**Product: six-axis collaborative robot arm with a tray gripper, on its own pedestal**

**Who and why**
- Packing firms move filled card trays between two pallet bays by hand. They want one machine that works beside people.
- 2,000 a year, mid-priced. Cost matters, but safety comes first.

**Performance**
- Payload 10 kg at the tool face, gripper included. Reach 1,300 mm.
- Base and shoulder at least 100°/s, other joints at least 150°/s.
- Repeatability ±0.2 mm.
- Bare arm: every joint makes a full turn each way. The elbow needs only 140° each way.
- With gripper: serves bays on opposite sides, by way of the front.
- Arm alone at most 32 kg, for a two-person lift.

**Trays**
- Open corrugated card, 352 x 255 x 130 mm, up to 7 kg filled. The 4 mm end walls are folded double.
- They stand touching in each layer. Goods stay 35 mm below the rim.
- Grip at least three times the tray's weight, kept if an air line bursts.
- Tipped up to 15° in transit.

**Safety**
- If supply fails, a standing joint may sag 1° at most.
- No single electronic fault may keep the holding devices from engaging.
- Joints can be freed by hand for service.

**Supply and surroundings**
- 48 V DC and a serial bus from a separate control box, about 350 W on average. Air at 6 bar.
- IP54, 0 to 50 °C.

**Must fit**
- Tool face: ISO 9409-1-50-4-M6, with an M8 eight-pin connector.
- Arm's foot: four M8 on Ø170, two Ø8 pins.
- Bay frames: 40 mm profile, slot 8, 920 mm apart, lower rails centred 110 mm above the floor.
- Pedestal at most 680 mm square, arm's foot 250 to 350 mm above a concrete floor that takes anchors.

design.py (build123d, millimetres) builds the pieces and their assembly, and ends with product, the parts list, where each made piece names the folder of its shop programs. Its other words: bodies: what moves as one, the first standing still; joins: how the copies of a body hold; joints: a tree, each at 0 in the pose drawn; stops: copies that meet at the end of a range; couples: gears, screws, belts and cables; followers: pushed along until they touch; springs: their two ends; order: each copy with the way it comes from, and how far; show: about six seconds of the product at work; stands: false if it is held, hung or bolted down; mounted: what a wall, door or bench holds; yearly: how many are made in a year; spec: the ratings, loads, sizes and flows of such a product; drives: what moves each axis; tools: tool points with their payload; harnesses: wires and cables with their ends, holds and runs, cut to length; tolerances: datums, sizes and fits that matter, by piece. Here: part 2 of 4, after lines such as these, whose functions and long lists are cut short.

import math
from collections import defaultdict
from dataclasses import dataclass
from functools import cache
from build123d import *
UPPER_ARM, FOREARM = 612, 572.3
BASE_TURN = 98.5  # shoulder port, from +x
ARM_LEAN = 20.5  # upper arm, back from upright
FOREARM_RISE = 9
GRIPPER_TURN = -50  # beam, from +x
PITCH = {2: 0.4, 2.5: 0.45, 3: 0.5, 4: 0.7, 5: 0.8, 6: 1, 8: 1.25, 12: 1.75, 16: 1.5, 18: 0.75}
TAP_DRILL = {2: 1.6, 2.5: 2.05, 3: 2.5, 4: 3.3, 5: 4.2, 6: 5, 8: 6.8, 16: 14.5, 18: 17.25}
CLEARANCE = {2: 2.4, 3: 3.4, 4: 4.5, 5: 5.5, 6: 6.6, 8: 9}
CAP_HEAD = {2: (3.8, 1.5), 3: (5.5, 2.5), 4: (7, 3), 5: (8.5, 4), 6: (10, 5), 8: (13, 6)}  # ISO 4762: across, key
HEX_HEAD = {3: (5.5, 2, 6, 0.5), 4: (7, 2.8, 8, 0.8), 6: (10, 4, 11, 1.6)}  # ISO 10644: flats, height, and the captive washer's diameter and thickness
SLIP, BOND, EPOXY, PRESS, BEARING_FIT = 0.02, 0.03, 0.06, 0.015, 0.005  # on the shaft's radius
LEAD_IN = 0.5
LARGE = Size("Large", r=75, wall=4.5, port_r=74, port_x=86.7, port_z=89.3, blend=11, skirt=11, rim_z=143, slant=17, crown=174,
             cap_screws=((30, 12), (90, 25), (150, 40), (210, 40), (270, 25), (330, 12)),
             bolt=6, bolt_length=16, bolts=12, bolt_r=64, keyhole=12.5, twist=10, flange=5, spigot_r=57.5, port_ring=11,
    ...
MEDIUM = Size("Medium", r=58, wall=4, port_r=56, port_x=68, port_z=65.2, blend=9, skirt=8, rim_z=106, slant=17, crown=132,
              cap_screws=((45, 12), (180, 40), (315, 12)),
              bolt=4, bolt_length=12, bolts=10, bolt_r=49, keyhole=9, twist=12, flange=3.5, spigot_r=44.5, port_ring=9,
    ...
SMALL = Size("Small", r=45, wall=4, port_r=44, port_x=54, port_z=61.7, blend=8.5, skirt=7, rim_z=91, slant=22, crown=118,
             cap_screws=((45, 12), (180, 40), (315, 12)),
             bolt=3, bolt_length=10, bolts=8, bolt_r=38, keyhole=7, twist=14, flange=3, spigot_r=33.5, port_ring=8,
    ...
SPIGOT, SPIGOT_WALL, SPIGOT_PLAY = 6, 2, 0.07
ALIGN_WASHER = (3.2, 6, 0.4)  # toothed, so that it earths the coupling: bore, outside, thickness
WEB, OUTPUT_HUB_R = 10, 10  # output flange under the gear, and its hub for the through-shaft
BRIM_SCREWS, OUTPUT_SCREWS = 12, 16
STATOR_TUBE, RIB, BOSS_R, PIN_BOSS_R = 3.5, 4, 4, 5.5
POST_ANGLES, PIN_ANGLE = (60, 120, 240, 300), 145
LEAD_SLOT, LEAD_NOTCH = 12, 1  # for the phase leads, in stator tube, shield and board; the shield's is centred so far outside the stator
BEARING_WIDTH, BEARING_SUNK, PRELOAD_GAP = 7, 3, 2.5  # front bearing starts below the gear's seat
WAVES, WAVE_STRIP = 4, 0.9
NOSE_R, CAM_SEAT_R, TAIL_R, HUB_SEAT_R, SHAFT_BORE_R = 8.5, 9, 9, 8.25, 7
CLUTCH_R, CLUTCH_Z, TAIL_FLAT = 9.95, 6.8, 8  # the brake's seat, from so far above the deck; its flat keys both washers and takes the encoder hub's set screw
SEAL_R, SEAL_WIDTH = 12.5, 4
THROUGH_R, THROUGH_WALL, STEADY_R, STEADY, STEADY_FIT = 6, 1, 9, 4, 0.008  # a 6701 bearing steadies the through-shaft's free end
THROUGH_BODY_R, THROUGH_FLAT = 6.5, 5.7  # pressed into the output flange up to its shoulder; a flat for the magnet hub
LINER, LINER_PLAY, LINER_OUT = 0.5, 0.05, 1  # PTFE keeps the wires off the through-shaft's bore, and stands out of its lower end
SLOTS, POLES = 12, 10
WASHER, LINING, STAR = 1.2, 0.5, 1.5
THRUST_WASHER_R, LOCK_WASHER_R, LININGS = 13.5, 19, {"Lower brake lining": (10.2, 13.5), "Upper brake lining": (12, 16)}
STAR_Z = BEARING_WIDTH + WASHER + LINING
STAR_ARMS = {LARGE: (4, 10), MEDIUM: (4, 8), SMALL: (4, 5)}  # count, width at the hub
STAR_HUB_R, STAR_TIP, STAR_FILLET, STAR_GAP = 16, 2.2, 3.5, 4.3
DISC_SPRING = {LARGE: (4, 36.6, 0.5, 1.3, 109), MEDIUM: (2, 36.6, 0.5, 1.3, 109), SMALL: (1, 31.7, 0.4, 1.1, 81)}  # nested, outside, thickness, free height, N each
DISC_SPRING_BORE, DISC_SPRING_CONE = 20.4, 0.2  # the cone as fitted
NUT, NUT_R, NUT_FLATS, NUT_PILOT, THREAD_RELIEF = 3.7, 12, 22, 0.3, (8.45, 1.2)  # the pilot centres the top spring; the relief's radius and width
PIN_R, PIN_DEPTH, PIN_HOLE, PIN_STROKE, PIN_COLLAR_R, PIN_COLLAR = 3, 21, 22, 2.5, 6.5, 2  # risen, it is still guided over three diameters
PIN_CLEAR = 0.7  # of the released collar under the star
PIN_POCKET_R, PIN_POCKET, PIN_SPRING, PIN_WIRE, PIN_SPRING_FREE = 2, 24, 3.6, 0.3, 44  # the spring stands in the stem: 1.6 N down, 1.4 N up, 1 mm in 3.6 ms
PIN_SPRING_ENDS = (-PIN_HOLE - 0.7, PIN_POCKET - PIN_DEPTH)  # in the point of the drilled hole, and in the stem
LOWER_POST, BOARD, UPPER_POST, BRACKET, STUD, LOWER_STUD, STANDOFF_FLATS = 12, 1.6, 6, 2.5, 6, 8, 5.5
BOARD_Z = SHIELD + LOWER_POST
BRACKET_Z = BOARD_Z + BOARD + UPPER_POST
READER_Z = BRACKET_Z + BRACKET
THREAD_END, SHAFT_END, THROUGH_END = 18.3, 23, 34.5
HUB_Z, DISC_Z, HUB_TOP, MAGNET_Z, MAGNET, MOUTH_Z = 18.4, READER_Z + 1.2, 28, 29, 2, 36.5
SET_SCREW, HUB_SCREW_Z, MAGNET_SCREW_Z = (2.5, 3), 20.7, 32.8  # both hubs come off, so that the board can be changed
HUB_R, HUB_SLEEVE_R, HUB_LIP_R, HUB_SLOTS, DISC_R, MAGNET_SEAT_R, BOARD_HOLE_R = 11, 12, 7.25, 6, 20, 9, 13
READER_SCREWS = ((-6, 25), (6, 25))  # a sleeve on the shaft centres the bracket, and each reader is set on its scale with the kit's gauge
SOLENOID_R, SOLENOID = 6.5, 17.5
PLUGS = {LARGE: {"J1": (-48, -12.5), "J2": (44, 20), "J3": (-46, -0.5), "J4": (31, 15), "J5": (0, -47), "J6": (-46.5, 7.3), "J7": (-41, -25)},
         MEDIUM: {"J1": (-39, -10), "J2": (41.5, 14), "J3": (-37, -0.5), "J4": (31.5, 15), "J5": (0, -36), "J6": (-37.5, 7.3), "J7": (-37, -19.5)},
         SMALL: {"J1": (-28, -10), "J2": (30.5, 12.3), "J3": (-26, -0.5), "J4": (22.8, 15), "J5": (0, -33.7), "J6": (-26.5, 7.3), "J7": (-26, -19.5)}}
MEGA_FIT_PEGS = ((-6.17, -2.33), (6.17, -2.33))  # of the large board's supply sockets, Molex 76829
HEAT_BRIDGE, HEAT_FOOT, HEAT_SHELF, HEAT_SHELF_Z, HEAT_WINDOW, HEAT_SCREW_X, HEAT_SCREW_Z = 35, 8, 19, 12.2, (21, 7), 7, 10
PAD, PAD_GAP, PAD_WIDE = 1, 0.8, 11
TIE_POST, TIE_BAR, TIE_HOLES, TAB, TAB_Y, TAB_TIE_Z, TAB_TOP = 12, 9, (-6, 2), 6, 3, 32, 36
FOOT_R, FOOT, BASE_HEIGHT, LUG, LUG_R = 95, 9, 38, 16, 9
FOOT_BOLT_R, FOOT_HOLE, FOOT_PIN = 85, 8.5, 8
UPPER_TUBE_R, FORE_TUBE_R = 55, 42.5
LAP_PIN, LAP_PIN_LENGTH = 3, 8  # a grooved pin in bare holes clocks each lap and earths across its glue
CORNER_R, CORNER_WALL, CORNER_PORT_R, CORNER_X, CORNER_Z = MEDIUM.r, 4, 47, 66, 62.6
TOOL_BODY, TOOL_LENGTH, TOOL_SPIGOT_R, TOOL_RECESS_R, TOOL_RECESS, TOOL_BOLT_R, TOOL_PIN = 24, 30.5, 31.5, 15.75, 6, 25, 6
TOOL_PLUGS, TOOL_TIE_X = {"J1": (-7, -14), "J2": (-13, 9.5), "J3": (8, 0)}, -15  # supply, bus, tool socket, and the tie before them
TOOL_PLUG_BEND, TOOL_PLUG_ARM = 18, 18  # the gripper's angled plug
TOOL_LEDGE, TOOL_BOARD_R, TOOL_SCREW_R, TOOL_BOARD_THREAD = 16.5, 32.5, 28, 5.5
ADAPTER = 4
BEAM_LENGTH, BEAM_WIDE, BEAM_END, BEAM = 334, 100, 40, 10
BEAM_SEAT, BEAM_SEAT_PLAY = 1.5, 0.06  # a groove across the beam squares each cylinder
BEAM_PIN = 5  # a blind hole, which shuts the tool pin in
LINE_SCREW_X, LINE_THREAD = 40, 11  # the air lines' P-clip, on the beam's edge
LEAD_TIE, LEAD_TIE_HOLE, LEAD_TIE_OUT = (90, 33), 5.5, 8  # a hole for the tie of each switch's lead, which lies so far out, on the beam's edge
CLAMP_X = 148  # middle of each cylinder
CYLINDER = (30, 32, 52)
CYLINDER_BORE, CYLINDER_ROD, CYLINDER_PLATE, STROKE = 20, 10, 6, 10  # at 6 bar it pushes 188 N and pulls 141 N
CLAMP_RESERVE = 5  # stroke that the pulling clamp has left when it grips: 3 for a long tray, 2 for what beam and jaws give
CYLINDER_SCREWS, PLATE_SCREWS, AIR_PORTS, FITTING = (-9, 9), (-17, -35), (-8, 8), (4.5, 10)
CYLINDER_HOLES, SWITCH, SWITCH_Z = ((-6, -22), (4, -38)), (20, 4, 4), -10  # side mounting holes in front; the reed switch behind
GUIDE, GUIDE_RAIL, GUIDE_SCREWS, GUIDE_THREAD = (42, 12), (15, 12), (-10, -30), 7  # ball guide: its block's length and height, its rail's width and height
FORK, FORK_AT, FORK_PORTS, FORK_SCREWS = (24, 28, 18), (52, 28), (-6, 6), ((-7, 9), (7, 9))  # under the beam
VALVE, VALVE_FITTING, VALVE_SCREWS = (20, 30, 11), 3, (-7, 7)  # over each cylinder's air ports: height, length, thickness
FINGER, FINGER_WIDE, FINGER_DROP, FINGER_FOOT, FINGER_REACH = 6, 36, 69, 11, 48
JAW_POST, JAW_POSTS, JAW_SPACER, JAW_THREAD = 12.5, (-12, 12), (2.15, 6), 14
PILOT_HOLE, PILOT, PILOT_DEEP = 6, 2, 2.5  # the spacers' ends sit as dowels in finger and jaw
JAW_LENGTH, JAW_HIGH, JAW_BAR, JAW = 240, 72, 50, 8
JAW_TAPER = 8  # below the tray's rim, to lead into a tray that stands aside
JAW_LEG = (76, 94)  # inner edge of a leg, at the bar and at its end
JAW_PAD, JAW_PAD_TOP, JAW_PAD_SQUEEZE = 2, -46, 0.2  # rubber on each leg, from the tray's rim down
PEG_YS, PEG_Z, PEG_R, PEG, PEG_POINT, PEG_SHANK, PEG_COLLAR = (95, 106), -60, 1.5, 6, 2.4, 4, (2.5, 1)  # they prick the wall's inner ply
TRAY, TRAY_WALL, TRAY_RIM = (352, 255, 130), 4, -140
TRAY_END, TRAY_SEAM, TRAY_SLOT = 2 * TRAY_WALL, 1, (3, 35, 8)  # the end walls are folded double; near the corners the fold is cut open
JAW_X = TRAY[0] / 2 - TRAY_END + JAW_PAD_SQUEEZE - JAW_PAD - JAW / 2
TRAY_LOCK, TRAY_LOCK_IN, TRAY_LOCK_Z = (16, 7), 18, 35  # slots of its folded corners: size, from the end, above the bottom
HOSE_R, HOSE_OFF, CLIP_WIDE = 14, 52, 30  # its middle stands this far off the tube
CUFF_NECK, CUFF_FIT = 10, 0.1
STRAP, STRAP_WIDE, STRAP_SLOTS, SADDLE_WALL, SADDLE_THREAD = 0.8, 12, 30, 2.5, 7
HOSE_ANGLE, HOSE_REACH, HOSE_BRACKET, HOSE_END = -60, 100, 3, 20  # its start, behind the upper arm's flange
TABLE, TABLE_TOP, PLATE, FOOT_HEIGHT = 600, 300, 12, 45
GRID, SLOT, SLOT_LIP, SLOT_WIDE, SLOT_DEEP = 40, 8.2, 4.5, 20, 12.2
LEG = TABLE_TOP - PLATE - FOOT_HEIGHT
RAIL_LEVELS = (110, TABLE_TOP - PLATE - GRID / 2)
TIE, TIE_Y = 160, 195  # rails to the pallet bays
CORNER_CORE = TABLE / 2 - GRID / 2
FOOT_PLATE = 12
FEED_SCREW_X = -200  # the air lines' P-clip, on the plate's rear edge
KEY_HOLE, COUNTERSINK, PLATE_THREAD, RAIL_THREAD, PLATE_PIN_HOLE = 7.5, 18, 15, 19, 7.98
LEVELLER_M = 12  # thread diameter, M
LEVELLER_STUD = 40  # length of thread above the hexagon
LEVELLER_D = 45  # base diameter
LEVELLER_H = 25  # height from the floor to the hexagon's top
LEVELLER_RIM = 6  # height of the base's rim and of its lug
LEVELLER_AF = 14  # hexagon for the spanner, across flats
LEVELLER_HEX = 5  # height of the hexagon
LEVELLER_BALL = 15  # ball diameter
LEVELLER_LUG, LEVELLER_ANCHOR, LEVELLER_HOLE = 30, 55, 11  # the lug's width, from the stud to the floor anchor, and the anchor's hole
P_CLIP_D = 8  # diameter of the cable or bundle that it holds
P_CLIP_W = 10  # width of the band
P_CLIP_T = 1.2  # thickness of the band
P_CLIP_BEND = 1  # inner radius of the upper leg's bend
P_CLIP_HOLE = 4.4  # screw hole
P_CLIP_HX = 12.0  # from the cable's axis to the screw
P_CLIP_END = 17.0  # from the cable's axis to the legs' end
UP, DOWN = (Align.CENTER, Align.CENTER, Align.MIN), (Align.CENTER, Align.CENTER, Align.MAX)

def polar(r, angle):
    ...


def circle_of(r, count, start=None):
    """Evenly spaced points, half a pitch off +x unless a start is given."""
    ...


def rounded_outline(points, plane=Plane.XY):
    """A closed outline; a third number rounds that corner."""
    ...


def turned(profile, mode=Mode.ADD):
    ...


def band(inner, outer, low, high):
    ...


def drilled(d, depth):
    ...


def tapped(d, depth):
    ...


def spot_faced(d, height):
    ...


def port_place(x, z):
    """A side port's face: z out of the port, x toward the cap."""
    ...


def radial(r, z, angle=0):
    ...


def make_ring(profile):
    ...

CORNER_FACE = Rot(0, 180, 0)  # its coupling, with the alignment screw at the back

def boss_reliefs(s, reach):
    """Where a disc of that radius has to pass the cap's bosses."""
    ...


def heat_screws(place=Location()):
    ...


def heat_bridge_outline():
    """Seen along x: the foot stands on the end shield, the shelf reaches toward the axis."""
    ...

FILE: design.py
def make_heat_bridge():
    with BuildPart() as bridge:
        extrude(rounded_outline(heat_bridge_outline(), Plane.YZ), HEAT_BRIDGE / 2, both=True)
        with BuildSketch(Plane((0, HEAT_WINDOW[1] / 2 + 0.5, BOARD_Z))):  # round the motor plug's pins
            SlotOverall(*HEAT_WINDOW)
        extrude(amount=-BOARD_Z, mode=Mode.SUBTRACT)
        with Locations([(*p, HEAT_SCREW_Z) for p in heat_screws()]):
            spot_faced(6, BOARD_Z)
            drilled(CLEARANCE[3], HEAT_SCREW_Z)
    return bridge.part


def make_gap_pad():
    with BuildPart() as pad:
        Box(HEAT_BRIDGE, PAD_WIDE, PAD, align=UP)
    return pad.part


def make_brake_star(s):
    (count, root), tip = STAR_ARMS[s], s.post_r - STAR_GAP
    half = [(tip, STAR_TIP / 2, 0.9), (0, (root * tip - STAR_TIP * STAR_HUB_R) / (tip - STAR_HUB_R) / 2)]
    arm = rounded_outline([(x, -y, *radius) for x, y, *radius in half[::-1]] + half)
    with BuildPart() as star:
        with BuildSketch() as outline:
            Circle(STAR_HUB_R)
            with PolarLocations(0, count):
                add(arm)
            fillet(outline.vertices().filter_by(lambda v: math.hypot(v.X, v.Y) < STAR_HUB_R + 0.01), STAR_FILLET)
            Circle(CLUTCH_R + 0.1, mode=Mode.SUBTRACT)
        extrude(amount=STAR)
    return star.part


def brake_pin_profile(stock=0):
    """Hollow stem, the collar that catches the star, and the neck that lets it pass."""
    stem, high, seat = PIN_R - 0.04 + stock, STAR_Z - PIN_CLEAR, PIN_POCKET - PIN_DEPTH
    return [(PIN_POCKET_R, -PIN_DEPTH), (stem, -PIN_DEPTH, 0.3 + stock), (stem, high - PIN_COLLAR, 0.5), (PIN_COLLAR_R, high - PIN_COLLAR, 0.2), (PIN_COLLAR_R, high, 0.1),
            (2.5, high, 0.5), (2.5, STAR_Z + STAR), (0, STAR_Z + STAR), (0, seat), (PIN_POCKET_R, seat)]


def make_brake_pin():
    return make_ring(brake_pin_profile())


def make_keyed_washer(r):
    """Turns with the shaft's flat, so that only its lining slips, and the star can't undo the nut."""
    with BuildPart() as washer:
        with BuildSketch(mode=Mode.PRIVATE) as hole:
            Circle(CLUTCH_R + 0.1)
            split(bisect_by=Plane.YZ.offset(TAIL_FLAT + 0.1), keep=Keep.BOTTOM)
        Cylinder(r, WASHER, align=UP)
        extrude(hole.sketch, WASHER, dir=(0, 0, 1), mode=Mode.SUBTRACT)
    return washer.part


def brake_nut_profile():
    return [(TAIL_R, -NUT_PILOT), (CLUTCH_R, -NUT_PILOT), (CLUTCH_R, 0), (NUT_R, 0, 0.3), (NUT_R, NUT), (TAIL_R, NUT)]


def make_brake_nut():
    with BuildPart() as nut:
        turned(brake_nut_profile())
        Box(3 * NUT_R, NUT_FLATS, 2 * NUT, mode=Mode.INTERSECT)
    return nut.part


def make_brake_pin_spring():
    return make_ring(band(PIN_SPRING / 2 - PIN_WIRE, PIN_SPRING / 2, 0, PIN_SPRING_ENDS[1] - PIN_SPRING_ENDS[0]))


def hub_profile():
    """Sits with its lip on the motor shaft's end, and carries the disc outside and the steady bearing inside."""
    bore = STEADY_R + SLIP
    return [(HUB_SEAT_R, HUB_Z, 0.3), (HUB_SLEEVE_R, HUB_Z), (HUB_SLEEVE_R, DISC_Z - 1.5), (15, DISC_Z - 1.5), (15, DISC_Z), (HUB_R - BOND, DISC_Z),
            (HUB_R - BOND, HUB_TOP, 0.3), (bore, HUB_TOP, 0.3), (bore, HUB_TOP - STEADY), (HUB_LIP_R, HUB_TOP - STEADY), (HUB_LIP_R, SHAFT_END), (HUB_SEAT_R, SHAFT_END)]


def set_screw_hole(r, z):
    with Locations(radial(r, z)):
        drilled(SET_SCREW[0], r)


def make_encoder_hub():
    with BuildPart() as hub:
        turned(hub_profile())
        with Locations((0, 0, DISC_Z + 1)), PolarLocations(HUB_R - 1, HUB_SLOTS):
            Box(5, 2, 3, align=UP, mode=Mode.SUBTRACT)
        set_screw_hole(HUB_SLEEVE_R, HUB_SCREW_Z)
    return hub.part


def magnet_hub_profile():
    """Caps the through-shaft with a flared mouth for the wires, and holds the liner by its flange."""
    seat, r, mouth, lip = MAGNET_SEAT_R - BOND, MAGNET_SEAT_R + 0.7, THROUGH_R - THROUGH_WALL, THROUGH_END + LINER
    return [(THROUGH_R, MAGNET_Z, 0.3), (seat, MAGNET_Z, 0.3), (seat, MAGNET_Z + MAGNET), (r, MAGNET_Z + MAGNET), (r, MOUTH_Z, LEAD_IN),
            (mouth + 2, MOUTH_Z), (mouth + 0.6, MOUTH_Z - 0.4), (mouth, MOUTH_Z - 1.1), (mouth, lip), (THROUGH_R, lip)]


def make_magnet_hub():
    with BuildPart() as hub:
        turned(magnet_hub_profile())
        set_screw_hole(MAGNET_SEAT_R + 1, MAGNET_SCREW_Z)
    return hub.part


def reader_screws():
    return [(side * x, side * y) for side in (1, -1) for x, y in READER_SCREWS]


def tab_x(s):
    """The outer face of the bracket's tab, over the board's notch."""
    return s.post_r + 0.5


def bracket_outline(s):
    """As far as it stays flat."""
    with BuildSketch() as outline:
        Circle(DISC_R + 1)
        Rectangle(26, 2 * READER_SCREWS[0][1] + 7)
        for angle in POST_ANGLES:
            SlotCenterPoint(polar(s.post_r / 2, angle), polar(s.post_r, angle), 8)
        fillet(outline.vertices().filter_by(lambda v: abs(math.hypot(v.X, v.Y) - DISC_R - 1) < 0.01 and abs(v.Y) > 1), 3)
        with Locations((0, TAB_Y)):
            Rectangle(tab_x(s) - 2 * BRACKET, TAB, align=(Align.MIN, Align.CENTER))
        Circle(16, mode=Mode.SUBTRACT)
    return outline.sketch


def tab_waist():
    """Two notches, in which the tie lies."""
    with BuildSketch() as waist:
        with Locations((0, TAB_Y + TAB / 2 + 1), (0, TAB_Y - TAB / 2 - 1)):
            Circle(2)
    return waist.sketch


def make_encoder_bracket(s):
    x, top = tab_x(s), TAB_TOP - BRACKET_Z
    tab = [(DISC_R - 1, 0), (x, 0, 2 * BRACKET), (x, top), (x - BRACKET, top), (x - BRACKET, BRACKET, BRACKET), (DISC_R - 1, BRACKET)]
    with BuildPart() as bracket:
        extrude(bracket_outline(s), BRACKET)
        extrude(rounded_outline(tab, Plane.XZ.offset(-TAB_Y)), TAB / 2, both=True)
        with BuildSketch(Plane(radial(x, TAB_TIE_Z - BRACKET_Z))):
            add(tab_waist())
        extrude(amount=-BRACKET, mode=Mode.SUBTRACT)
        with Locations([(*polar(s.post_r, angle), BRACKET) for angle in POST_ANGLES]):
            drilled(CLEARANCE[3], BRACKET)
        with Locations([(*p, BRACKET) for p in reader_screws()]):
            drilled(2, BRACKET)
    return bracket.part


def make_tie_bar(s):
    x, y = polar(s.post_r, POST_ANGLES[1])
    with BuildPart() as bar:
        with BuildSketch():
            SlotCenterPoint((x, 0), (x, y), TIE_BAR)
            with Locations([(x, at) for at in (y, -y, *TIE_HOLES)]):
                Circle(CLEARANCE[3] / 2, mode=Mode.SUBTRACT)
        extrude(amount=BRACKET)
    return bar.part


def drive_board_outline(s):
    with BuildSketch() as outline:
        Circle(s.board_r)
        Circle(BOARD_HOLE_R, mode=Mode.SUBTRACT)
        with Locations((s.post_r + 9, 0)):
            RectangleRounded(20, LEAD_SLOT, 2, mode=Mode.SUBTRACT)
        for place in boss_reliefs(s, s.board_r):
            with Locations(place):
                SlotCenterPoint((0.1 * place[0], 0.1 * place[1]), (0, 0), 2 * BOSS_R + 1.5, mode=Mode.SUBTRACT)
    return outline.sketch


def make_drive_board(s):
    with BuildPart() as board:
        extrude(drive_board_outline(s), BOARD)
        with Locations([(*polar(s.post_r, angle), BOARD) for angle in POST_ANGLES]):
            drilled(3.2, BOARD)
        with Locations((*polar(s.post_r, PIN_ANGLE), BOARD)):
            drilled(4, BOARD)
        if s is LARGE:
            with Locations(PLUGS[s]["J1"], PLUGS[s]["J2"]), Locations([(*p, BOARD) for p in MEGA_FIT_PEGS]):
                drilled(3, BOARD)
    return board.part


def tool_board_outline():
    with BuildSketch() as outline:
        Circle(TOOL_BOARD_R)
        with Locations((TOOL_BOARD_R, 0)):
            RectangleRounded(20, 12, 2, mode=Mode.SUBTRACT)
        with Locations((TOOL_TIE_X, 3), (TOOL_TIE_X, -3)):
            Circle(1.5, mode=Mode.SUBTRACT)
    return outline.sketch


def make_tool_board():
    with BuildPart() as board:
        extrude(tool_board_outline(), BOARD)
        with Locations([(*p, BOARD) for p in circle_of(TOOL_SCREW_R, 2)]):
            drilled(3.2, BOARD)
    return board.part


# ================================================================ inside a joint: bought units
def brim_holes(s):
    with Locations([(*p, s.seat) for p in circle_of(s.brim_screw_r, BRIM_SCREWS)]):
        drilled(CLEARANCE[s.screw], s.gear_length)


def make_flexspline(s):
    """Hat type: toothed tube, diaphragm and brim, with the groove for the O-ring."""
    outer, inner, under, groove = s.teeth_r - 0.1, s.teeth_r - 1, s.seat - s.brim, s.o_ring_r
    with BuildPart() as flexspline:
        turned([(inner, s.gear_z + 0.6), (outer, s.gear_z + 0.6), (outer, s.gear_z + s.spline + 1), (inner + 0.6, s.gear_z + s.spline + 2), (inner + 0.6, under, 0.6),
                (s.gear_r - SLIP, under), (s.gear_r - SLIP, s.seat, 0.3), (groove + 1, s.seat), (groove + 1, s.seat - 1.2), (groove - 1, s.seat - 1.2), (groove - 1, s.seat),
                (groove - 2, s.seat), (groove - 3, under + 0.6), (inner, under + 0.6, 1)])
        brim_holes(s)
    return flexspline.part


def make_output_bearing_outer(s):
    middle = (s.race_z + s.seat - s.brim) / 2
    bore = s.spline_r + 1.1
    with BuildPart() as race:
        turned([(bore, s.race_z), (s.gear_r - SLIP, s.race_z, 0.3), (s.gear_r - SLIP, s.seat - s.brim), (bore, s.seat - s.brim),
                (bore, middle + 2.5), (bore + 2.5, middle), (bore, middle - 2.5)])
        brim_holes(s)
    return race.part


def make_output_bearing_inner(s):
    """With its crossed rollers as one ridge"""
    low, high, middle, r = s.gear_z + s.spline, s.seat - s.brim - 1.5, (s.race_z + s.seat - s.brim) / 2, s.spline_r + 1.05
    with BuildPart() as race:
        turned([(s.teeth_r + 1, low), (r, low), (r, middle - 2.5), (r + 2.5, middle), (r, middle + 2.5), (r, high), (s.teeth_r + 1, high)])
        with Locations([(*p, low) for p in circle_of(s.output_screw_r, OUTPUT_SCREWS)]):
            spot_faced(s.screw, s.screw_length - WEB - s.spline + 2)
    return race.part


def make_circular_spline(s):
    with BuildPart() as spline:
        turned([(s.teeth_r, s.gear_z), (s.spline_r - SLIP, s.gear_z, LEAD_IN), (s.spline_r - SLIP, s.gear_z + s.spline), (s.teeth_r, s.gear_z + s.spline)])
        turned(band(s.output_ring_r - 0.65, s.output_ring_r + 0.65, s.gear_z, s.gear_z + 0.8), Mode.SUBTRACT)
        with Locations([(*p, s.gear_z + s.spline) for p in circle_of(s.output_screw_r, OUTPUT_SCREWS)]):
            drilled(CLEARANCE[s.screw], s.spline)
    return spline.part


def make_wave_generator(s):
    """Cam and thin ball bearing, drawn round"""
    r, low, high = s.teeth_r - 1.1, s.gear_z + 1, s.gear_z + s.spline
    return make_ring([(CAM_SEAT_R, low), (r - 5, low), (r - 5, low + 1), (r - 1, low + 1), (r - 1, low), (r, low), (r, high), (r - 1, high), (r - 1, high - 1),
                      (r - 5, high - 1), (r - 5, high), (CAM_SEAT_R + 4, high), (CAM_SEAT_R + 4, high + 4), (CAM_SEAT_R, high + 4, 0.3)])


def make_stator(s):
    with BuildPart() as stack:
        with BuildSketch():
            Circle(s.stator_r - s.yoke)
            Circle(s.air_gap_r + 1, mode=Mode.SUBTRACT)
            with PolarLocations(s.stator_r, SLOTS):
                Rectangle(s.stator_r, s.air_gap_r / 4, mode=Mode.SUBTRACT)
        slots = extrude(amount=s.stack, mode=Mode.PRIVATE)
        turned([(s.air_gap_r, 0), (s.stator_r - BOND, 0, LEAD_IN), (s.stator_r - BOND, s.stack), (s.air_gap_r, s.stack)])
        add(slots, mode=Mode.SUBTRACT)
    return stack.part


def make_windings(s):
    inner, outer = s.air_gap_r + 1.1, s.winding_r
    with BuildPart() as windings:
        turned([(*corner, 1) for corner in band(inner, outer, -s.end_turns, s.stack + s.end_turns)])
        with PolarLocations(s.stator_r, SLOTS):
            Box(s.stator_r, s.air_gap_r / 4, s.stack, align=UP, mode=Mode.SUBTRACT)
        with Locations((0, 0, -s.end_turns), (0, 0, s.stack + s.end_turns)), PolarLocations(s.stator_r, SLOTS, 180 / SLOTS):
            Box(s.stator_r, 1, 2 * s.end_turns - 1, mode=Mode.SUBTRACT)
    return windings.part


def make_rotor(s):
    with BuildPart() as rotor:
        turned([(s.rotor_bore_r, 0, LEAD_IN), *band(s.rotor_bore_r, s.air_gap_r - 0.6, 0, s.stack)[1:]])
        with PolarLocations(s.air_gap_r, POLES):  # gaps between the magnets
            Box(5, 1.5, s.stack, align=UP, mode=Mode.SUBTRACT)
    return rotor.part


def make_bearing_inner(r, width, ring):
    track, middle, groove = r + ring, width / 2, 0.35 * ring
    return make_ring([(r, 0, 0.3), (track, 0), (track, middle - 1), (track - groove, middle - 0.5), (track - groove, middle + 0.5), (track, middle + 1),
                      (track, width), (r, width, 0.3)])


def make_bearing_outer(bore_r, r, width, ring):
    """With its seals, and its balls as one ridge in the inner ring's track"""
    inner, middle = bore_r + ring + 0.03, width / 2
    half = [(inner - 0.35 * ring, middle - 0.5), (inner, middle - 1), (inner, 0.3), (r - ring, 0.3), (r - ring, 0), (r, 0, 0.3)]
    return make_ring(half + [(x, width - z, *edge) for x, z, *edge in half[::-1]])


def make_wave_spring(s):
    """Its nested turns as one strip, drawn into both its seats"""
    rise = (PRELOAD_GAP - WAVE_STRIP) / 2
    with BuildPart() as spring:
        for start in (0, 180):
            angles = range(start, start + 181, 9)
            rims = [Edge.make_spline([(*polar(s.bearing_r - inset, a), rise - polar(rise + 0.15, WAVES * a)[0]) for a in angles]) for inset in (2.2, 0.3)]
            extrude(Face.make_surface_from_curves(*rims), WAVE_STRIP, dir=(0, 0, 1))
    return spring.part


def make_o_ring(r, cord):
    with BuildPart() as ring:
        Torus(r, cord / 2)
    return ring.part


def make_lip_seal():
    return make_ring([(NOSE_R + 0.6, 0), (SEAL_R + 0.05, 0, 0.4), (SEAL_R + 0.05, SEAL_WIDTH), (SEAL_R - 1, SEAL_WIDTH), (SEAL_R - 1, 1), (NOSE_R + 1.4, 1),
                      (NOSE_R + 1, 3.4), (NOSE_R - 0.15, 3), (NOSE_R - 0.15, 2.6)])


def make_lining(name):
    return make_ring(band(*LININGS[name], 0, LINING))


def make_disc_spring(s):
    _, across, thick, *_ = DISC_SPRING[s]
    inner, outer, cone = DISC_SPRING_BORE / 2, across / 2, DISC_SPRING_CONE + 0.15  # higher than it sits
    underside = [(inner, cone), (inner + 0.4, cone), (outer - 0.4, 0), (outer, 0)]
    return make_ring(underside + [(r, z + thick) for r, z in underside[::-1]])


def make_liner(s):
    r, low, end = THROUGH_R - THROUGH_WALL - LINER_PLAY, -SPIGOT - LINER_OUT, s.deck + THROUGH_END
    return make_ring([(r - LINER, low), (r, low), (r, end), (THROUGH_FLAT, end), (THROUGH_FLAT, end + LINER), (r - LINER, end + LINER, 0.3)])


def make_solenoid():
    return make_ring([(1.55, 0), (SOLENOID_R, 0), (SOLENOID_R, SOLENOID, LEAD_IN), (1.55, SOLENOID), (1.55, 13 + PIN_STROKE), (3.05, 13 + PIN_STROKE), (3.05, 4), (1.55, 4)])


def make_solenoid_plunger():
    """Drawn pulled in. Its tip only bears on the pin, so the two needn't be in line; its tail frees the joint by hand."""
    tip = STAR_Z + STAR - BOARD_Z - BOARD
    return make_ring([(0, tip), (1.5, tip, 0.2), (1.5, 4), (3, 4), (3, 13), (1.5, 13), (1.5, SOLENOID + 1.5), (0, SOLENOID + 1.5)])


def make_encoder_disc():
    return make_ring(band(HUB_R, DISC_R, 0, 0.6))


def make_magnet_ring():
    return make_ring(band(MAGNET_SEAT_R, 12, 0, MAGNET))


def make_reader(reach, low, high):
    """An encoder's read head: a foot on the bracket, and an arm that reaches in to the scale."""
    y = READER_SCREWS[0][1]
    with BuildPart() as reader:
        with Locations((0, y, 0)):
            Box(18, 7, 4, align=UP)
        with Locations((0, y - 1, 0)):
            Box(7, 5, high, align=UP)
        with Locations((0, (reach + y - 3) / 2, low)):
            Box(12, y - 3 - reach, high - low, align=UP)
        with Locations([(*p, 4) for p in READER_SCREWS]):
            drilled(CLEARANCE[2], 4)
    return reader.part


def make_optical_reader():
    return make_reader(DISC_R - 5, 3, 5)


def make_magnetic_reader():
    return make_reader(12.5, MAGNET_Z - READER_Z, MAGNET_Z - READER_Z + 4)


# ================================================================ screws, spacers and sockets
def hexagon(flats, low, high, mode=Mode.ADD):
    with BuildSketch(Plane.XY.offset(low)) as section:
        RegularPolygon(flats / 2, 6, major_radius=False)
    extrude(section.sketch, high - low, mode=mode)


def shank(d, length):
    return [(0, -length), (d / 2, -length, 0.1 * d), (d / 2, 0)]


def make_cap_screw(d, length):
    across, key = CAP_HEAD[d]
    with BuildPart() as screw:
        turned([*shank(d, length), (across / 2, 0), (across / 2, d, 0.1 * d), (0, d)])
        hexagon(key, 0.45 * d, d, Mode.SUBTRACT)
    return screw.part


def make_hex_bolt(d, length):
    """Its captive washer stands on z = 0."""
    flats, high, across, washer = HEX_HEAD[d]
    with BuildPart() as bolt:
        turned([*shank(d, length - washer), (across / 2, 0), (across / 2, washer), (0, washer)])
        hexagon(flats, washer, washer + high)
    return bolt.part


def make_set_screw():
    with BuildPart() as screw:
        turned([*shank(*SET_SCREW), (0, 0)])
        hexagon(1.3, -1.2, 0, Mode.SUBTRACT)
    return screw.part


def make_nut(d, flats, high):
    with BuildPart() as nut:
        hexagon(flats, 0, high)
        Hole(d / 2)
    return nut.part


def make_rail_screw():
    with BuildPart() as screw:
        turned([*shank(8, 20), (7, 0), (7, 0.7), (6.3, 1.8), (4.8, 3.3), (2.9, 4.4), (0, 4.4)])
        hexagon(5, 1.6, 4.4, Mode.SUBTRACT)
    return screw.part


def make_plate_screw():
    with BuildPart() as screw:
        turned([*shank(8, 25)[:2], (4, -4.96), (8.96, 0), (0, 0)])
        hexagon(5, -3.5, 0, Mode.SUBTRACT)
    return screw.part


def make_dowel(d, length):
    return make_ring([(0, 0), (d / 2, 0, LEAD_IN), (d / 2, length, LEAD_IN), (0, length)])


def make_lap_pin():
    """Without its three grooves, which the lap's glue fills"""
    return make_ring([*shank(LAP_PIN, LAP_PIN_LENGTH)[:2], (LAP_PIN / 2, 0, 0.3), (0, 0)])


def make_alignment_washer():
    bore, across, thick = ALIGN_WASHER
    with BuildPart() as washer:
        turned(band(bore / 2, across / 2, 0, thick))
        with PolarLocations(across / 2, 6):
            Box(1.4, 0.8, thick, align=UP, mode=Mode.SUBTRACT)
    return washer.part


def standoff_thread(length):
    return min(length - 1.5, 6)


def make_standoff(length, stud=STUD):
    undercut = 1.5 * PITCH[3]
    with BuildPart() as standoff:
        Cylinder(0.59 * STANDOFF_FLATS, length, align=UP)
        chamfer(standoff.edges().filter_by(GeomType.CIRCLE), 0.08 * STANDOFF_FLATS)
        with BuildSketch():
            RegularPolygon(STANDOFF_FLATS / 2, 6, major_radius=False, rotation=30)
        extrude(amount=length, mode=Mode.INTERSECT)
        with Locations((0, 0, length)):
            drilled(3, standoff_thread(length))
        Cylinder(1.5 - 0.65 * PITCH[3], undercut, align=DOWN)
        with Locations((0, 0, -undercut)):
            Cylinder(1.5, stud - undercut, align=DOWN)
        chamfer(standoff.edges().group_by(Axis.Z)[0], 0.6 * PITCH[3])
    return standoff.part


def make_base_connector():
    """Hybrid panel plug, M16 x 1.5: two supply pins, the bus pair, and earth on its shell."""
    with BuildPart() as connector:
        turned([(0, -10), (8, -10, LEAD_IN), (8, 0), (9, 0), (9, 20, LEAD_IN), (7, 20), (7, 9), (0, 9)])
        hexagon(19, 0, 7)
        with Locations([(*p, 9) for p in circle_of(3.5, 4)]):
            Cylinder(0.8, 8, align=UP)
    return connector.part


def make_tool_connector():
    """M8, eight pins (IEC 61076-2-104)."""
    with BuildPart() as connector:
        turned([(0, -7), (4, -7, LEAD_IN), (4, 9, 0.3), (3, 9), (3, 3), (0, 3)])
        hexagon(9, 0, 3)
        with Locations([(*p, 3) for p in [(0, 0), *circle_of(1.9, 7)]]):
            Cylinder(0.3, 4.5, align=UP)
    return connector.part


def make_tool_plug():
    """M8, eight sockets (IEC 61076-2-104), moulded on the leads of both switches. The sockets are left out"""
    with BuildPart() as plug:
        turned([(4, 3.5), (5, 3.5, 0.3), (5, 11), (4.6, 11), (4.6, TOOL_PLUG_BEND + 5, 1), (0, TOOL_PLUG_BEND + 5), (0, 9), (4, 9)])
        with Locations(radial(0, TOOL_PLUG_BEND, 90)):
            Cylinder(3.8, TOOL_PLUG_ARM, align=UP)
    return plug.part


# ================================================================ gripper
def adapter_profile():
    r = TOOL_RECESS_R - SLIP
    return [(10, -ADAPTER - 4), (r, -ADAPTER - 4, LEAD_IN), (r, -ADAPTER), (TOOL_SPIGOT_R, -ADAPTER), (TOOL_SPIGOT_R, 0), (r, 0), (r, 4, LEAD_IN), (10, 4)]


def tool_pattern(top, depth, pin_depth):
    """ISO 9409-1-50-4-M6: four screws and the pin."""
    with Locations([(*p, top) for p in circle_of(TOOL_BOLT_R, 4)]):
        drilled(CLEARANCE[6], depth)
    with Locations((TOOL_BOLT_R, 0, top)):
        drilled(TOOL_PIN + 0.2, pin_depth)


def make_flange_adapter():
    with BuildPart() as adapter:
        turned(adapter_profile())
        tool_pattern(0, ADAPTER, ADAPTER)
    return adapter.part


def beam_outline():
    half = [(BEAM_WIDE / 2, -BEAM_WIDE / 2, 40), (BEAM_LENGTH / 2, -BEAM_END / 2, 5), (BEAM_LENGTH / 2, BEAM_END / 2, 5), (BEAM_WIDE / 2, BEAM_WIDE / 2, 40)]
    return rounded_outline(half + [(-x, -y, r) for x, y, r in half])


def cylinder_screws():
    return [(side * CLAMP_X, y) for side in (1, -1) for y in CYLINDER_SCREWS]


def fork_screws():
    return [(FORK_AT[0] + x, FORK_AT[1] + y) for x, y in FORK_SCREWS]


def lead_ties():
    return [(side * LEAD_TIE[0], LEAD_TIE[1]) for side in (1, -1)]


def make_gripper_beam():
    with BuildPart() as beam:
        extrude(beam_outline(), BEAM, dir=(0, 0, 1))
        turned([(0, 0), (TOOL_RECESS_R, 0), (TOOL_RECESS_R, BEAM - LEAD_IN), (TOOL_RECESS_R + LEAD_IN, BEAM), (0, BEAM)], Mode.SUBTRACT)
        tool_pattern(BEAM, BEAM, BEAM_PIN)
        with Locations((CLAMP_X, 0), (-CLAMP_X, 0)):
            Box(CYLINDER[0] + BEAM_SEAT_PLAY, BEAM_WIDE, BEAM_SEAT, align=UP, mode=Mode.SUBTRACT)
        with Locations([(*p, BEAM) for p in cylinder_screws()]):
            drilled(CLEARANCE[5], BEAM)
        with Locations([(*p, BEAM) for p in fork_screws()]):
            drilled(3, BEAM)
        with Locations([(*p, BEAM) for p in lead_ties()]):
            drilled(LEAD_TIE_HOLE, BEAM)
        with Locations(Pos(LINE_SCREW_X, 0, 0) * radial(BEAM_WIDE / 2, BEAM / 2, 90)):
            tapped(4, LINE_THREAD)
    return beam.part


PLATE_X = CYLINDER[0] / 2 + 1  # back of the cylinder's plate when it is drawn in
GUIDE_Z = FINGER_FOOT - FINGER_DROP  # the rail's underside, on the finger's foot
CLAMP_SIDES = (("right jaw", 1, STROKE, (0, STROKE)), ("left jaw", -1, CLAMP_RESERVE, (-CLAMP_RESERVE, STROKE - CLAMP_RESERVE)))  # body, side, rod out, travel to shut and open

def make_cylinder_body():
    """Compact air slide, hung by its top face: the rod comes out at +x, and a size 15 ball guide lies along its underside."""
    long, wide, high = CYLINDER
    with BuildPart() as body:
        Box(long, wide, high, align=DOWN)
        chamfer(body.edges().filter_by(Axis.X), 1.5)
        with Locations((0, 0, -high)):
            Box(GUIDE[0], wide - 4, GUIDE[1], align=UP)
        extrude(guide_section(0.03), GUIDE[0], both=True, mode=Mode.SUBTRACT)
        with Locations(radial(long / 2, -high / 2)):
            drilled(CYLINDER_ROD + 0.1, 10)
        with Locations(radial(STROKE / 2 + 2, -high / 2)):
            drilled(CYLINDER_BORE + 0.1, STROKE + 4)
        with Locations([(0, y, 0) for y in CYLINDER_SCREWS]):
            drilled(5, 8)
        with Locations([Pos(x, 0, 0) * radial(wide / 2, -high / 2, 90) for x in AIR_PORTS]):
            drilled(4, 4)
        with Locations([radial(wide / 2, z - high / 2, 90) for z in VALVE_SCREWS]):
            drilled(3, 6)
        with Locations((0, (wide + SWITCH[1]) / 2, SWITCH_Z)):
            Box(*SWITCH)
        with Locations([Pos(x, 0, 0) * radial(wide / 2, z, -90) for x, z in CYLINDER_HOLES]):
            drilled(6, 4)
    return body.part


def make_cylinder_slide():
    _, wide, high = CYLINDER
    with BuildPart() as slide:
        with Locations((PLATE_X + CYLINDER_PLATE / 2, 0, -2)):
            Box(CYLINDER_PLATE, wide - 3, high - GUIDE[1] - 2.5, align=DOWN)
        with Locations(radial(PLATE_X, -high / 2)):
            Cylinder(CYLINDER_ROD / 2, PLATE_X + STROKE / 2, align=DOWN)
        with Locations(radial(-STROKE / 2, -high / 2)):
            Cylinder(CYLINDER_BORE / 2, 4)
        with Locations([Pos(0, y, 0) * radial(PLATE_X + CYLINDER_PLATE, z) for y, z in zip(CYLINDER_SCREWS, PLATE_SCREWS)]):
            drilled(4, CYLINDER_PLATE)
    return slide.part


def guide_section(play=0):
    """The rail seen along x, with its two ball tracks. The block's balls are one ridge in each"""
    y, top = GUIDE_RAIL[0] / 2 + play, GUIDE_Z + GUIDE_RAIL[1]
    half = [(y, GUIDE_Z), (y, top - 4.5), (y - 1.2, top - 3), (y, top - 1.5), (y, top + play)]
    return rounded_outline(half + [(-u, v) for u, v in half[::-1]], Plane.YZ)


def make_cylinder_rail():
    """In the finger's frame."""
    with BuildPart() as rail:
        extrude(Pos(GUIDE[0] / 2 - PLATE_X - CYLINDER_PLATE, 0, 0) * guide_section(), GUIDE[0] + STROKE, dir=(-1, 0, 0))
        with Locations([(x, 0, GUIDE_Z) for x in GUIDE_SCREWS]):
            spot_faced(4, GUIDE_THREAD)
    return rail.part


def fork_fittings(line):
    """Roots of one line's inlet, below, and of its outlets to the right and the left clamp."""
    long, _, high = FORK
    return [Pos(line, FORK_PORTS[0], -high) * Rot(180, 0, 0), *(Pos(0, line, 0) * radial(long / 2, -high / 2, angle) for angle in (0, 180))]


def make_air_fork():
    """Leads both lines on to both clamps."""
    with BuildPart() as fork:
        Box(*FORK, align=DOWN)
        fillet(fork.edges().filter_by(Axis.Z), 2)
        with Locations([place for line in FORK_PORTS for place in fork_fittings(line)]):
            Cylinder(*FITTING, align=UP)
        with Locations(*FORK_SCREWS):
            drilled(CLEARANCE[3], FORK[2])
    return fork.part


def make_check_valve():
    """Lies on a cylinder's side, z outward, and shuts each line's air in until the other has pressure."""
    with BuildPart() as valve:
        Box(*VALVE, align=UP)
        with Locations([(0, y, VALVE[2]) for y in AIR_PORTS]):  # push-in fittings
            Cylinder(FITTING[0], VALVE_FITTING, align=UP)
        with Locations([(x, 0, VALVE[2]) for x in VALVE_SCREWS]):
            drilled(CLEARANCE[3], VALVE[2])
    return valve.part


def finger_outline():
    """Seen along y: x = 0 lies on the cylinder's plate, z = 0 on the cylinder's top."""
    return [(0, -3), (FINGER, -3, 2), (FINGER, -FINGER_DROP, 4), (-FINGER_REACH, -FINGER_DROP, 1), (-FINGER_REACH, GUIDE_Z, 2), (0, GUIDE_Z, 1)]


def finger_holes():
    """One pair for the clamp that pushes, one for the clamp that pulls."""
    return [(side * (JAW_X - CLAMP_X) - PLATE_X - CYLINDER_PLATE - out, y) for _, side, out, _ in CLAMP_SIDES for y in JAW_POSTS]


def pilot_seat():
    """Drilled and reamed, with the drill's point."""
    add(make_ring([(0, -PILOT_DEEP - 0.3 * PILOT_HOLE), (PILOT_HOLE / 2, -PILOT_DEEP), (PILOT_HOLE / 2, 0), (0, 0)]), mode=Mode.SUBTRACT)


def make_gripper_finger():
    with BuildPart() as finger:
        extrude(rounded_outline(finger_outline(), Plane.XZ), FINGER_WIDE / 2, both=True)
        with Locations([Pos(0, y, 0) * radial(FINGER, z) for y, z in zip(CYLINDER_SCREWS, PLATE_SCREWS)]):
            drilled(CLEARANCE[4], FINGER)
        with Locations([(*p, GUIDE_Z) for p in finger_holes()] + [(x, 0, GUIDE_Z) for x in GUIDE_SCREWS]):
            drilled(CLEARANCE[4], FINGER_FOOT)
        with Locations([Pos(*p, -FINGER_DROP) * Rot(180, 0, 0) for p in finger_holes()]):
            pilot_seat()
    return finger.part


def spacer_profile():
    (bore, r), pilot, top = JAW_SPACER, PILOT_HOLE / 2 - 0.01, JAW_POST + PILOT
    return [(bore, -PILOT), (pilot, -PILOT, 0.3), (pilot, 0), (r, 0), (r, JAW_POST), (pilot, JAW_POST), (pilot, top, 0.3), (bore, top)]


def make_jaw_spacer():
    return make_ring(spacer_profile())


def jaw_outline():
    end = JAW_LENGTH / 2
    half = [(JAW_LEG[0], -JAW_BAR, 8), (JAW_LEG[1], -JAW_HIGH, 3), (end - JAW_TAPER, -JAW_HIGH, 3), (end, -JAW_BAR, 8), (end, 0, 4)]
    return [(-x, y, r) for x, y, r in half[::-1]] + half


def peg_places():
    return [(side * x, PEG_Z, JAW) for side in (1, -1) for x in PEG_YS]


def make_gripper_jaw():
    """Lying flat: x along the tray's wall, y up."""
    with BuildPart() as jaw:
        extrude(rounded_outline(jaw_outline()), JAW, dir=(0, 0, 1))
        with Locations(peg_places()):
            drilled(PEG_SHANK, JAW)
        with Locations([Pos(x, 0, JAW / 2) * Rot(-90, 0, 0) for x in JAW_POSTS]):
            tapped(4, JAW_THREAD)
            pilot_seat()
    return jaw.part


def make_jaw_pad():
    """As it lies on the leg at +x; turned over, it fits the other."""
    end, low = JAW_LENGTH / 2, 1 - JAW_HIGH
    outline = [(JAW_LEG[0], JAW_PAD_TOP, 2), (JAW_LEG[1], low, 3), (end - JAW_TAPER - 0.5, low, 3), (end, JAW_PAD_TOP, 2)]
    with BuildPart() as pad:
        extrude(rounded_outline(outline), JAW_PAD, dir=(0, 0, 1))
        with Locations([(x, PEG_Z, JAW_PAD) for x in PEG_YS]):
            drilled(2 * PEG_COLLAR[0] + 0.5, JAW_PAD)
    return pad.part


def peg_profile():
    stem, (collar, high) = PEG_SHANK / 2 - BOND, PEG_COLLAR
    return [(0, 0.5 - JAW), (stem, 0.5 - JAW, LEAD_IN), (stem, 0), (collar, 0), (collar, high), (PEG_R, high), (PEG_R, PEG - PEG_POINT), (0.2, PEG), (0, PEG)]


def make_jaw_peg():
    return make_ring(peg_profile())


CYLINDER_Z = BEAM_SEAT - ADAPTER - BEAM
JAW_Z = CYLINDER_Z - FINGER_DROP - JAW_POST


def jaw_place(side):
    return Location(Plane((side * (JAW_X - JAW / 2), 0, JAW_Z), x_dir=(0, side, 0), z_dir=(side, 0, 0)))


def make_tray():
    """With the pricks that the pegs leave inside."""
    long, wide, high = TRAY
    with BuildPart() as tray:
        with Locations((0, 0, TRAY_RIM)):
            Box(long, wide, high, align=DOWN)
            Box(long - 2 * TRAY_END, wide - 2 * TRAY_WALL, high - TRAY_WALL, align=DOWN, mode=Mode.SUBTRACT)
            with GridLocations(long - TRAY_END, wide - TRAY_SLOT[1], 2, 2):
                Box(*TRAY_SLOT, align=DOWN, mode=Mode.SUBTRACT)
            with GridLocations(long - TRAY_END, wide, 2, 2):
                Box(TRAY_SEAM, TRAY_WALL, high, align=DOWN, mode=Mode.SUBTRACT)
        with Locations(jaw_place(1), jaw_place(-1)), Locations(peg_places()):
            add(make_jaw_peg(), mode=Mode.SUBTRACT)
        with BuildSketch(Plane.YZ):
            with Locations((0, TRAY_RIM - 55)):  # hand hole
                SlotOverall(80, 20)
        extrude(amount=long, both=True, mode=Mode.SUBTRACT)
        with BuildSketch(Plane.XZ):
            with Locations([(side * (long / 2 - TRAY_LOCK_IN), TRAY_RIM - high + TRAY_LOCK_Z) for side in (1, -1)]):
                SlotOverall(*TRAY_LOCK, rotation=90)
        extrude(amount=wide, both=True, mode=Mode.SUBTRACT)
    return tray.part


# ================================================================ hose holders: z along the tube, the hose at +x
def make_forearm_strap(tube_r=FORE_TUBE_R):
    """Slotted stainless band with an open saddle for the clip."""
    top = tube_r + HOSE_OFF - HOSE_R - 14
    with BuildPart() as strap:
        Cylinder(tube_r + STRAP, STRAP_WIDE)
        with PolarLocations(tube_r, STRAP_SLOTS, 85, 4 * STRAP_SLOTS):
            Box(4, 1.2, STRAP_WIDE / 2, mode=Mode.SUBTRACT)
        with Locations(((top + tube_r - 4) / 2, 0, 0)):
            Box(top - tube_r + 4, 24, CLIP_WIDE)
        with Locations(radial(top - SADDLE_THREAD, 0)):
            Box(CLIP_WIDE - 2 * SADDLE_WALL, 24, top - SADDLE_THREAD - SADDLE_WALL - tube_r, align=DOWN, mode=Mode.SUBTRACT)
        with Locations(Rot(0, 0, 70) * Pos(tube_r + 4, 0, 0) * Rot(90, 0, 0)):  # worm drive and its screw's head
            Cylinder(4.5, 20)
            with Locations((0, 0, 10)):
                add(make_nut(2, 7, 4))
        Hole(tube_r)
        with Locations(radial(top, 0)):
            drilled(5, SADDLE_THREAD)
    return strap.part


def make_hose_clip():
    with BuildPart() as clip:
        Cylinder(HOSE_R + 5, CLIP_WIDE)
        with Locations((-HOSE_R - 4, 0, 0)):
            Box(20, 24, CLIP_WIDE)
        with Locations((0, -HOSE_R - 5.5)):  # the lid's hinge
            Cylinder(3, CLIP_WIDE - 6)
        with Locations((-1, HOSE_R + 5)):  # and its latch
            Box(10, 4, CLIP_WIDE / 2)
        Hole(HOSE_R)
        with Locations(radial(0, 0)):
            drilled(9.5, HOSE_R + 6)
            drilled(CLEARANCE[5], HOSE_R + 14)
            spot_faced(9.5, HOSE_R + 6)
    return clip.part


def make_hose_cuff():
    """Ends the hose beyond the last clip, which grips its neck."""
    return make_ring([(HOSE_R - 1, -CUFF_NECK), (HOSE_R + CUFF_FIT, -CUFF_NECK, LEAD_IN), (HOSE_R + CUFF_FIT, 0), (HOSE_R + 1.5, 0), (HOSE_R + 1.5, HOSE_END, 3), (HOSE_R - 3, HOSE_END, 1),
                      (HOSE_R - 3, HOSE_END - 4), (HOSE_R - 1, HOSE_END - 4)])


def make_hose_bracket():
    """Lies under two of the upper arm's screws."""
    screws = [polar(LARGE.bolt_r, side * 180 / LARGE.bolts) for side in (1, -1)]
    with BuildPart() as bracket:
        with BuildSketch():
            half = [(UPPER_TUBE_R - 1, 26, 2), (LARGE.port_r, 26, 10), (HOSE_REACH + 16, 16, 12)]
            add(rounded_outline([(x, -y, r) for x, y, r in half] + half[::-1]))
            Circle(UPPER_TUBE_R + 3.3, mode=Mode.SUBTRACT)
            with Locations(screws):
                Circle(CLEARANCE[LARGE.bolt] / 2, mode=Mode.SUBTRACT)
            with Locations((HOSE_REACH, 0)):
                Circle(8.25, mode=Mode.SUBTRACT)
        extrude(amount=HOSE_BRACKET)
    return bracket.part


def make_air_coupling():
    """Ends the hose in its bracket; the lines from the valve push in below."""
    with BuildPart() as coupling:
        turned([(0, -14), (8, -14, 1), (8, 0), (HOSE_R + 1, 0), (HOSE_R + 1, HOSE_END, 1), (0, HOSE_END)])
        with Locations([(*p, -14) for p in circle_of(3.5, 2)]):
            spot_faced(4, 12)
    return coupling.part


def make_p_clip_band():
    r, b = P_CLIP_D / 2 + P_CLIP_T / 2, P_CLIP_BEND + P_CLIP_T / 2  # to the middle of the band: the loop, the upper leg's bend
    zl, zu = r + P_CLIP_T / 2, 1.5 * P_CLIP_T + 0.2
    fall = math.asin((zl - zu - b) / (r + b))
    xb = (r + b) * math.cos(fall)
    deg = math.degrees(fall)
    with BuildPart() as band:
        with BuildLine(Plane.XZ) as path:
            Line((P_CLIP_END, P_CLIP_T / 2), (0, P_CLIP_T / 2))
            CenterArc((0, zl), r, -90, -270 - deg)
            CenterArc((xb, zu + b), b, 180 - deg, 90 + deg)
            Line((xb, zu), (P_CLIP_END, zu))
        with BuildSketch(Plane(origin=(P_CLIP_END, 0, P_CLIP_T / 2), x_dir=(0, 1, 0), z_dir=(-1, 0, 0))):
            Rectangle(P_CLIP_W, P_CLIP_T)
        sweep(path=path.line)
        with Locations((P_CLIP_HX, 0)):
            Cylinder(P_CLIP_HOLE / 2, 10, mode=Mode.SUBTRACT)
        fillet(band.edges().filter_by(Axis.Z).group_by(Axis.X)[-1], 0.4 * P_CLIP_W)  # the legs' rounded ends
    return band.part


# ================================================================ pedestal
def profile_cores(rows, columns=2):
    return [((i - (columns - 1) / 2) * GRID, (j - (rows - 1) / 2) * GRID) for i in range(columns) for j in range(rows)]


@cache
def profile_section(rows, columns=2):
    """Slotted profile, one or two grid squares each way."""
    half = [(SLOT / 2, 1), (SLOT / 2, -SLOT_LIP), (SLOT_WIDE / 2, -SLOT_LIP), (SLOT_WIDE / 2, -SLOT_LIP - 2.5), (SLOT / 2 + 0.7, -SLOT_DEEP)]
    slot = rounded_outline(half[::-1] + [(-x, y) for x, y in half])
    with BuildSketch() as section:
        RectangleRounded(columns * GRID, rows * GRID, 4)
        for x, y in profile_cores(rows, columns):
            with Locations((x, y)):
                Circle(TAP_DRILL[8] / 2, mode=Mode.SUBTRACT)
            for angle in range(0, 360, 90):
                dx, dy = polar(GRID / 2, angle)
                if abs(x + dx) > columns * GRID / 2 - 1 or abs(y + dy) > rows * GRID / 2 - 1:
                    with Locations(Pos(x + dx, y + dy) * Rot(0, 0, angle - 90)):
                        add(slot, mode=Mode.SUBTRACT)
        if columns == 2:
            RectangleRounded(14, rows * GRID - 8, 2, mode=Mode.SUBTRACT)
            RectangleRounded(26, rows * GRID - 22, 3, mode=Mode.SUBTRACT)
        if rows == 2:
            RectangleRounded(2 * GRID - 8, 14, 2, mode=Mode.SUBTRACT)
            RectangleRounded(2 * GRID - 22, 26, 3, mode=Mode.SUBTRACT)
    return section.sketch


def leg_key_holes():
    """Where the key passes through the leg to the rails' screws."""
    return [Rot(0, 0, angle) * Pos(0, y, 0) * radial(GRID, z - FOOT_HEIGHT) for angle in (0, 90) for y in (-GRID / 2, GRID / 2) for z in RAIL_LEVELS]


def make_pedestal_leg():
    with BuildPart() as leg:
        extrude(profile_section(2), LEG, dir=(0, 0, 1))
        with Locations(leg_key_holes()):
            drilled(KEY_HOLE, 2 * GRID)
        with Locations((GRID / 2, GRID / 2, LEG)):
            drilled(8, PLATE_THREAD)
        with Locations(profile_cores(2)):
            spot_faced(8, PLATE_THREAD)
    return leg.part


def side_key_holes():
    """Where the key passes through a side rail to the tie rails' screws."""
    return [radial(GRID, z) for z in (TIE_Y, -TIE_Y)]


def make_rail(length, columns, key_holes=()):
    with BuildPart() as rail:
        extrude(profile_section(1, columns), length / 2, both=True)
        with Locations(Location(), Rot(180, 0, 0)), Locations([(*p, length / 2) for p in profile_cores(1, columns)]):
            drilled(8, RAIL_THREAD)
        for place in key_holes:
            with Locations(place):
                drilled(KEY_HOLE, 2 * GRID)
    return rail.part


def plate_screws():
    return [(x * CORNER_CORE, y * CORNER_CORE) for x, y in ((1, 1), (-1, 1), (-1, -1), (1, -1))]


def make_pedestal_plate():
    with BuildPart() as plate:
        with BuildSketch():
            RectangleRounded(TABLE, TABLE, 4)
        extrude(amount=PLATE)
        with Locations([(*p, PLATE) for p in plate_screws()]):  # flush screws
            CounterSinkHole(CLEARANCE[8] / 2, COUNTERSINK / 2, counter_sink_angle=90)
        with Locations([(*p, PLATE) for p in circle_of(FOOT_BOLT_R, 4)]):
            drilled(8, PLATE)
        with Locations([(*p, PLATE) for p in circle_of(FOOT_BOLT_R, 2, 0)]):
            drilled(PLATE_PIN_HOLE, PLATE)
        with Locations(Pos(FEED_SCREW_X, 0, 0) * radial(TABLE / 2, PLATE / 2, 90)):
            tapped(4, LINE_THREAD)
    return plate.part


def make_leveller_stud():
    ball = 3 + LEVELLER_BALL / 2 - LEVELLER_H
    with BuildPart() as stud:
        Cylinder(LEVELLER_M / 2, LEVELLER_STUD, align=(Align.CENTER, Align.CENTER, Align.MIN))
        chamfer(stud.edges().sort_by(Axis.Z)[-1], PITCH[LEVELLER_M] * 0.6)
        with BuildSketch():
            RegularPolygon(LEVELLER_AF / 2, 6, major_radius=False)
        extrude(amount=-LEVELLER_HEX)
        with Locations((0, 0, ball)):
            Sphere(LEVELLER_BALL / 2)
            Cylinder(LEVELLER_BALL * 0.29, -LEVELLER_HEX - ball, align=(Align.CENTER, Align.CENTER, Align.MIN))
    return stud.part


def make_leveller_base():
    floor = -LEVELLER_H
    ball = floor + 3 + LEVELLER_BALL / 2
    top = ball + LEVELLER_BALL * 0.24  # the socket closes over the ball and holds it
    with BuildPart() as base:
        turned([(0, floor), (LEVELLER_D / 2, floor), (LEVELLER_D / 2, floor + LEVELLER_RIM), (LEVELLER_BALL * 0.85, top - LEVELLER_BALL * 0.2), (LEVELLER_BALL * 0.72, top), (0, top)])
        with BuildSketch(Plane.XY.offset(floor)):
            SlotCenterPoint((LEVELLER_ANCHOR / 2, 0), (LEVELLER_ANCHOR, 0), LEVELLER_LUG)
            with Locations((LEVELLER_ANCHOR, 0)):
                Circle(LEVELLER_HOLE / 2, mode=Mode.SUBTRACT)
        extrude(amount=LEVELLER_RIM)
        with Locations((0, 0, ball)):
            Sphere(LEVELLER_BALL / 2 + 0.1, mode=Mode.SUBTRACT)
    return base.part


def make_foot_plate():
    """Closes a leg's lower end and takes the foot in its middle."""
    with BuildPart() as plate:
        with BuildSketch():
            RectangleRounded(2 * GRID, 2 * GRID, 4)
            Circle(LEVELLER_M / 2, mode=Mode.SUBTRACT)
        extrude(amount=FOOT_PLATE)
        with Locations([Pos(*p) * Rot(180, 0, 0) for p in profile_cores(2)]):
            CounterSinkHole(CLEARANCE[8] / 2, COUNTERSINK / 2, counter_sink_angle=90)
    return plate.part


# ================================================================ frames of the pose
def port_of(s):
    return port_place(s.port_x, s.port_z)


BASE_TOP = Pos(0, 0, TABLE_TOP + BASE_HEIGHT)
J1 = BASE_TOP * Rot(0, 0, BASE_TURN)
J2 = J1 * port_of(LARGE) * Rot(0, 0, ARM_LEAN)
J3 = J2 * Pos(UPPER_ARM, 0, LARGE.port_z - MEDIUM.port_z) * Rot(0, 0, 180)
ELBOW_BEND = 90 + ARM_LEAN - FOREARM_RISE
CORNER = J3 * Rot(180, 0, 0) * Rot(0, 0, ELBOW_BEND - 180)
J4 = CORNER * Pos(FOREARM, 0, CORNER_Z - SMALL.port_z) * Rot(0, 0, 180)
J5 = J4 * Rot(0, 0, FOREARM_RISE) * port_of(SMALL).inverse()
J6 = J5 * Rot(0, 0, -90) * port_of(SMALL).inverse()
TOOL = Pos(J6.position) * Rot(0, 0, GRIPPER_TURN)
GRIPPER = TOOL * Pos(0, 0, -TOOL_LENGTH)
ARM_PORT, FORE_PORT = J2 * port_of(LARGE), CORNER * port_place(CORNER_X, CORNER_Z)
FLIP = Rot(180, 0, 0)
LINKS = ("base", "shoulder", "upper arm", "forearm", "wrist 1", "wrist 2", "tool")
# joint, size, the housing's frame, the output flange's frame, degrees a second, rated and peak N m.
# Rated is the motor's lasting torque x 101 x 0.7, or the gear's limit for its mean load where that is less.
# Stretched out with full load, the shoulder holds 265 N m and the elbow 125; there the controller slows their ramps to stay under peak.
AXES = (("base", LARGE, J1, BASE_TOP, 120, 280, 330), ("shoulder", LARGE, J2, J1 * port_of(LARGE), 120, 280, 330),
        ("elbow", MEDIUM, J3, CORNER * CORNER_FACE, 180, 127, 150), ("wrist 1", SMALL, J4, J5 * port_of(SMALL), 180, 30, 56),
        ("wrist 2", SMALL, J5, J6 * port_of(SMALL), 180, 30, 56), ("wrist 3", SMALL, J6, TOOL, 180, 30, 56))


def point(frame, x=0, y=0, z=0):
    return [round(v, 4) for v in (frame * Pos(x, y, z)).position]


def way(frame, x=0, y=0, z=1):
    return [round(v, 8) for v in ((frame * Pos(x, y, z)).position - frame.position).normalized()]


# ================================================================ bill of materials
PIECES, PLACES, BODIES = {}, defaultdict(list), {link: [] for link in LINKS}
JOINS, JOINTS, COUPLES, FOLLOWERS, STOPS, SPRINGS, DRIVES, ORDER = [], [], [], [], [], [], [], []
WROUGHT, EXTRUDED, CAST = "aluminium 6061-T6", "aluminium 6063-T6", "aluminium A356"
GREY, BLUE = "#6e6b69 paint", "#a3c6ea plastic"


def made(name, material, finish, **more):
    PIECES[name] = {"folder": name.lower().replace(" ", "_").replace("-", "_"), "material": material, "finish": finish, **more}


def bought(name, sold_as, material, finish, grams, **more):
    PIECES[name] = {"bought": sold_as, "material": material, "finish": finish, "grams": grams, **more}


def thread(d, place, length, male=False):
    return {"male": male, "d": d, "pitch": PITCH[d], "from": point(place), "to": point(place, z=-length)}
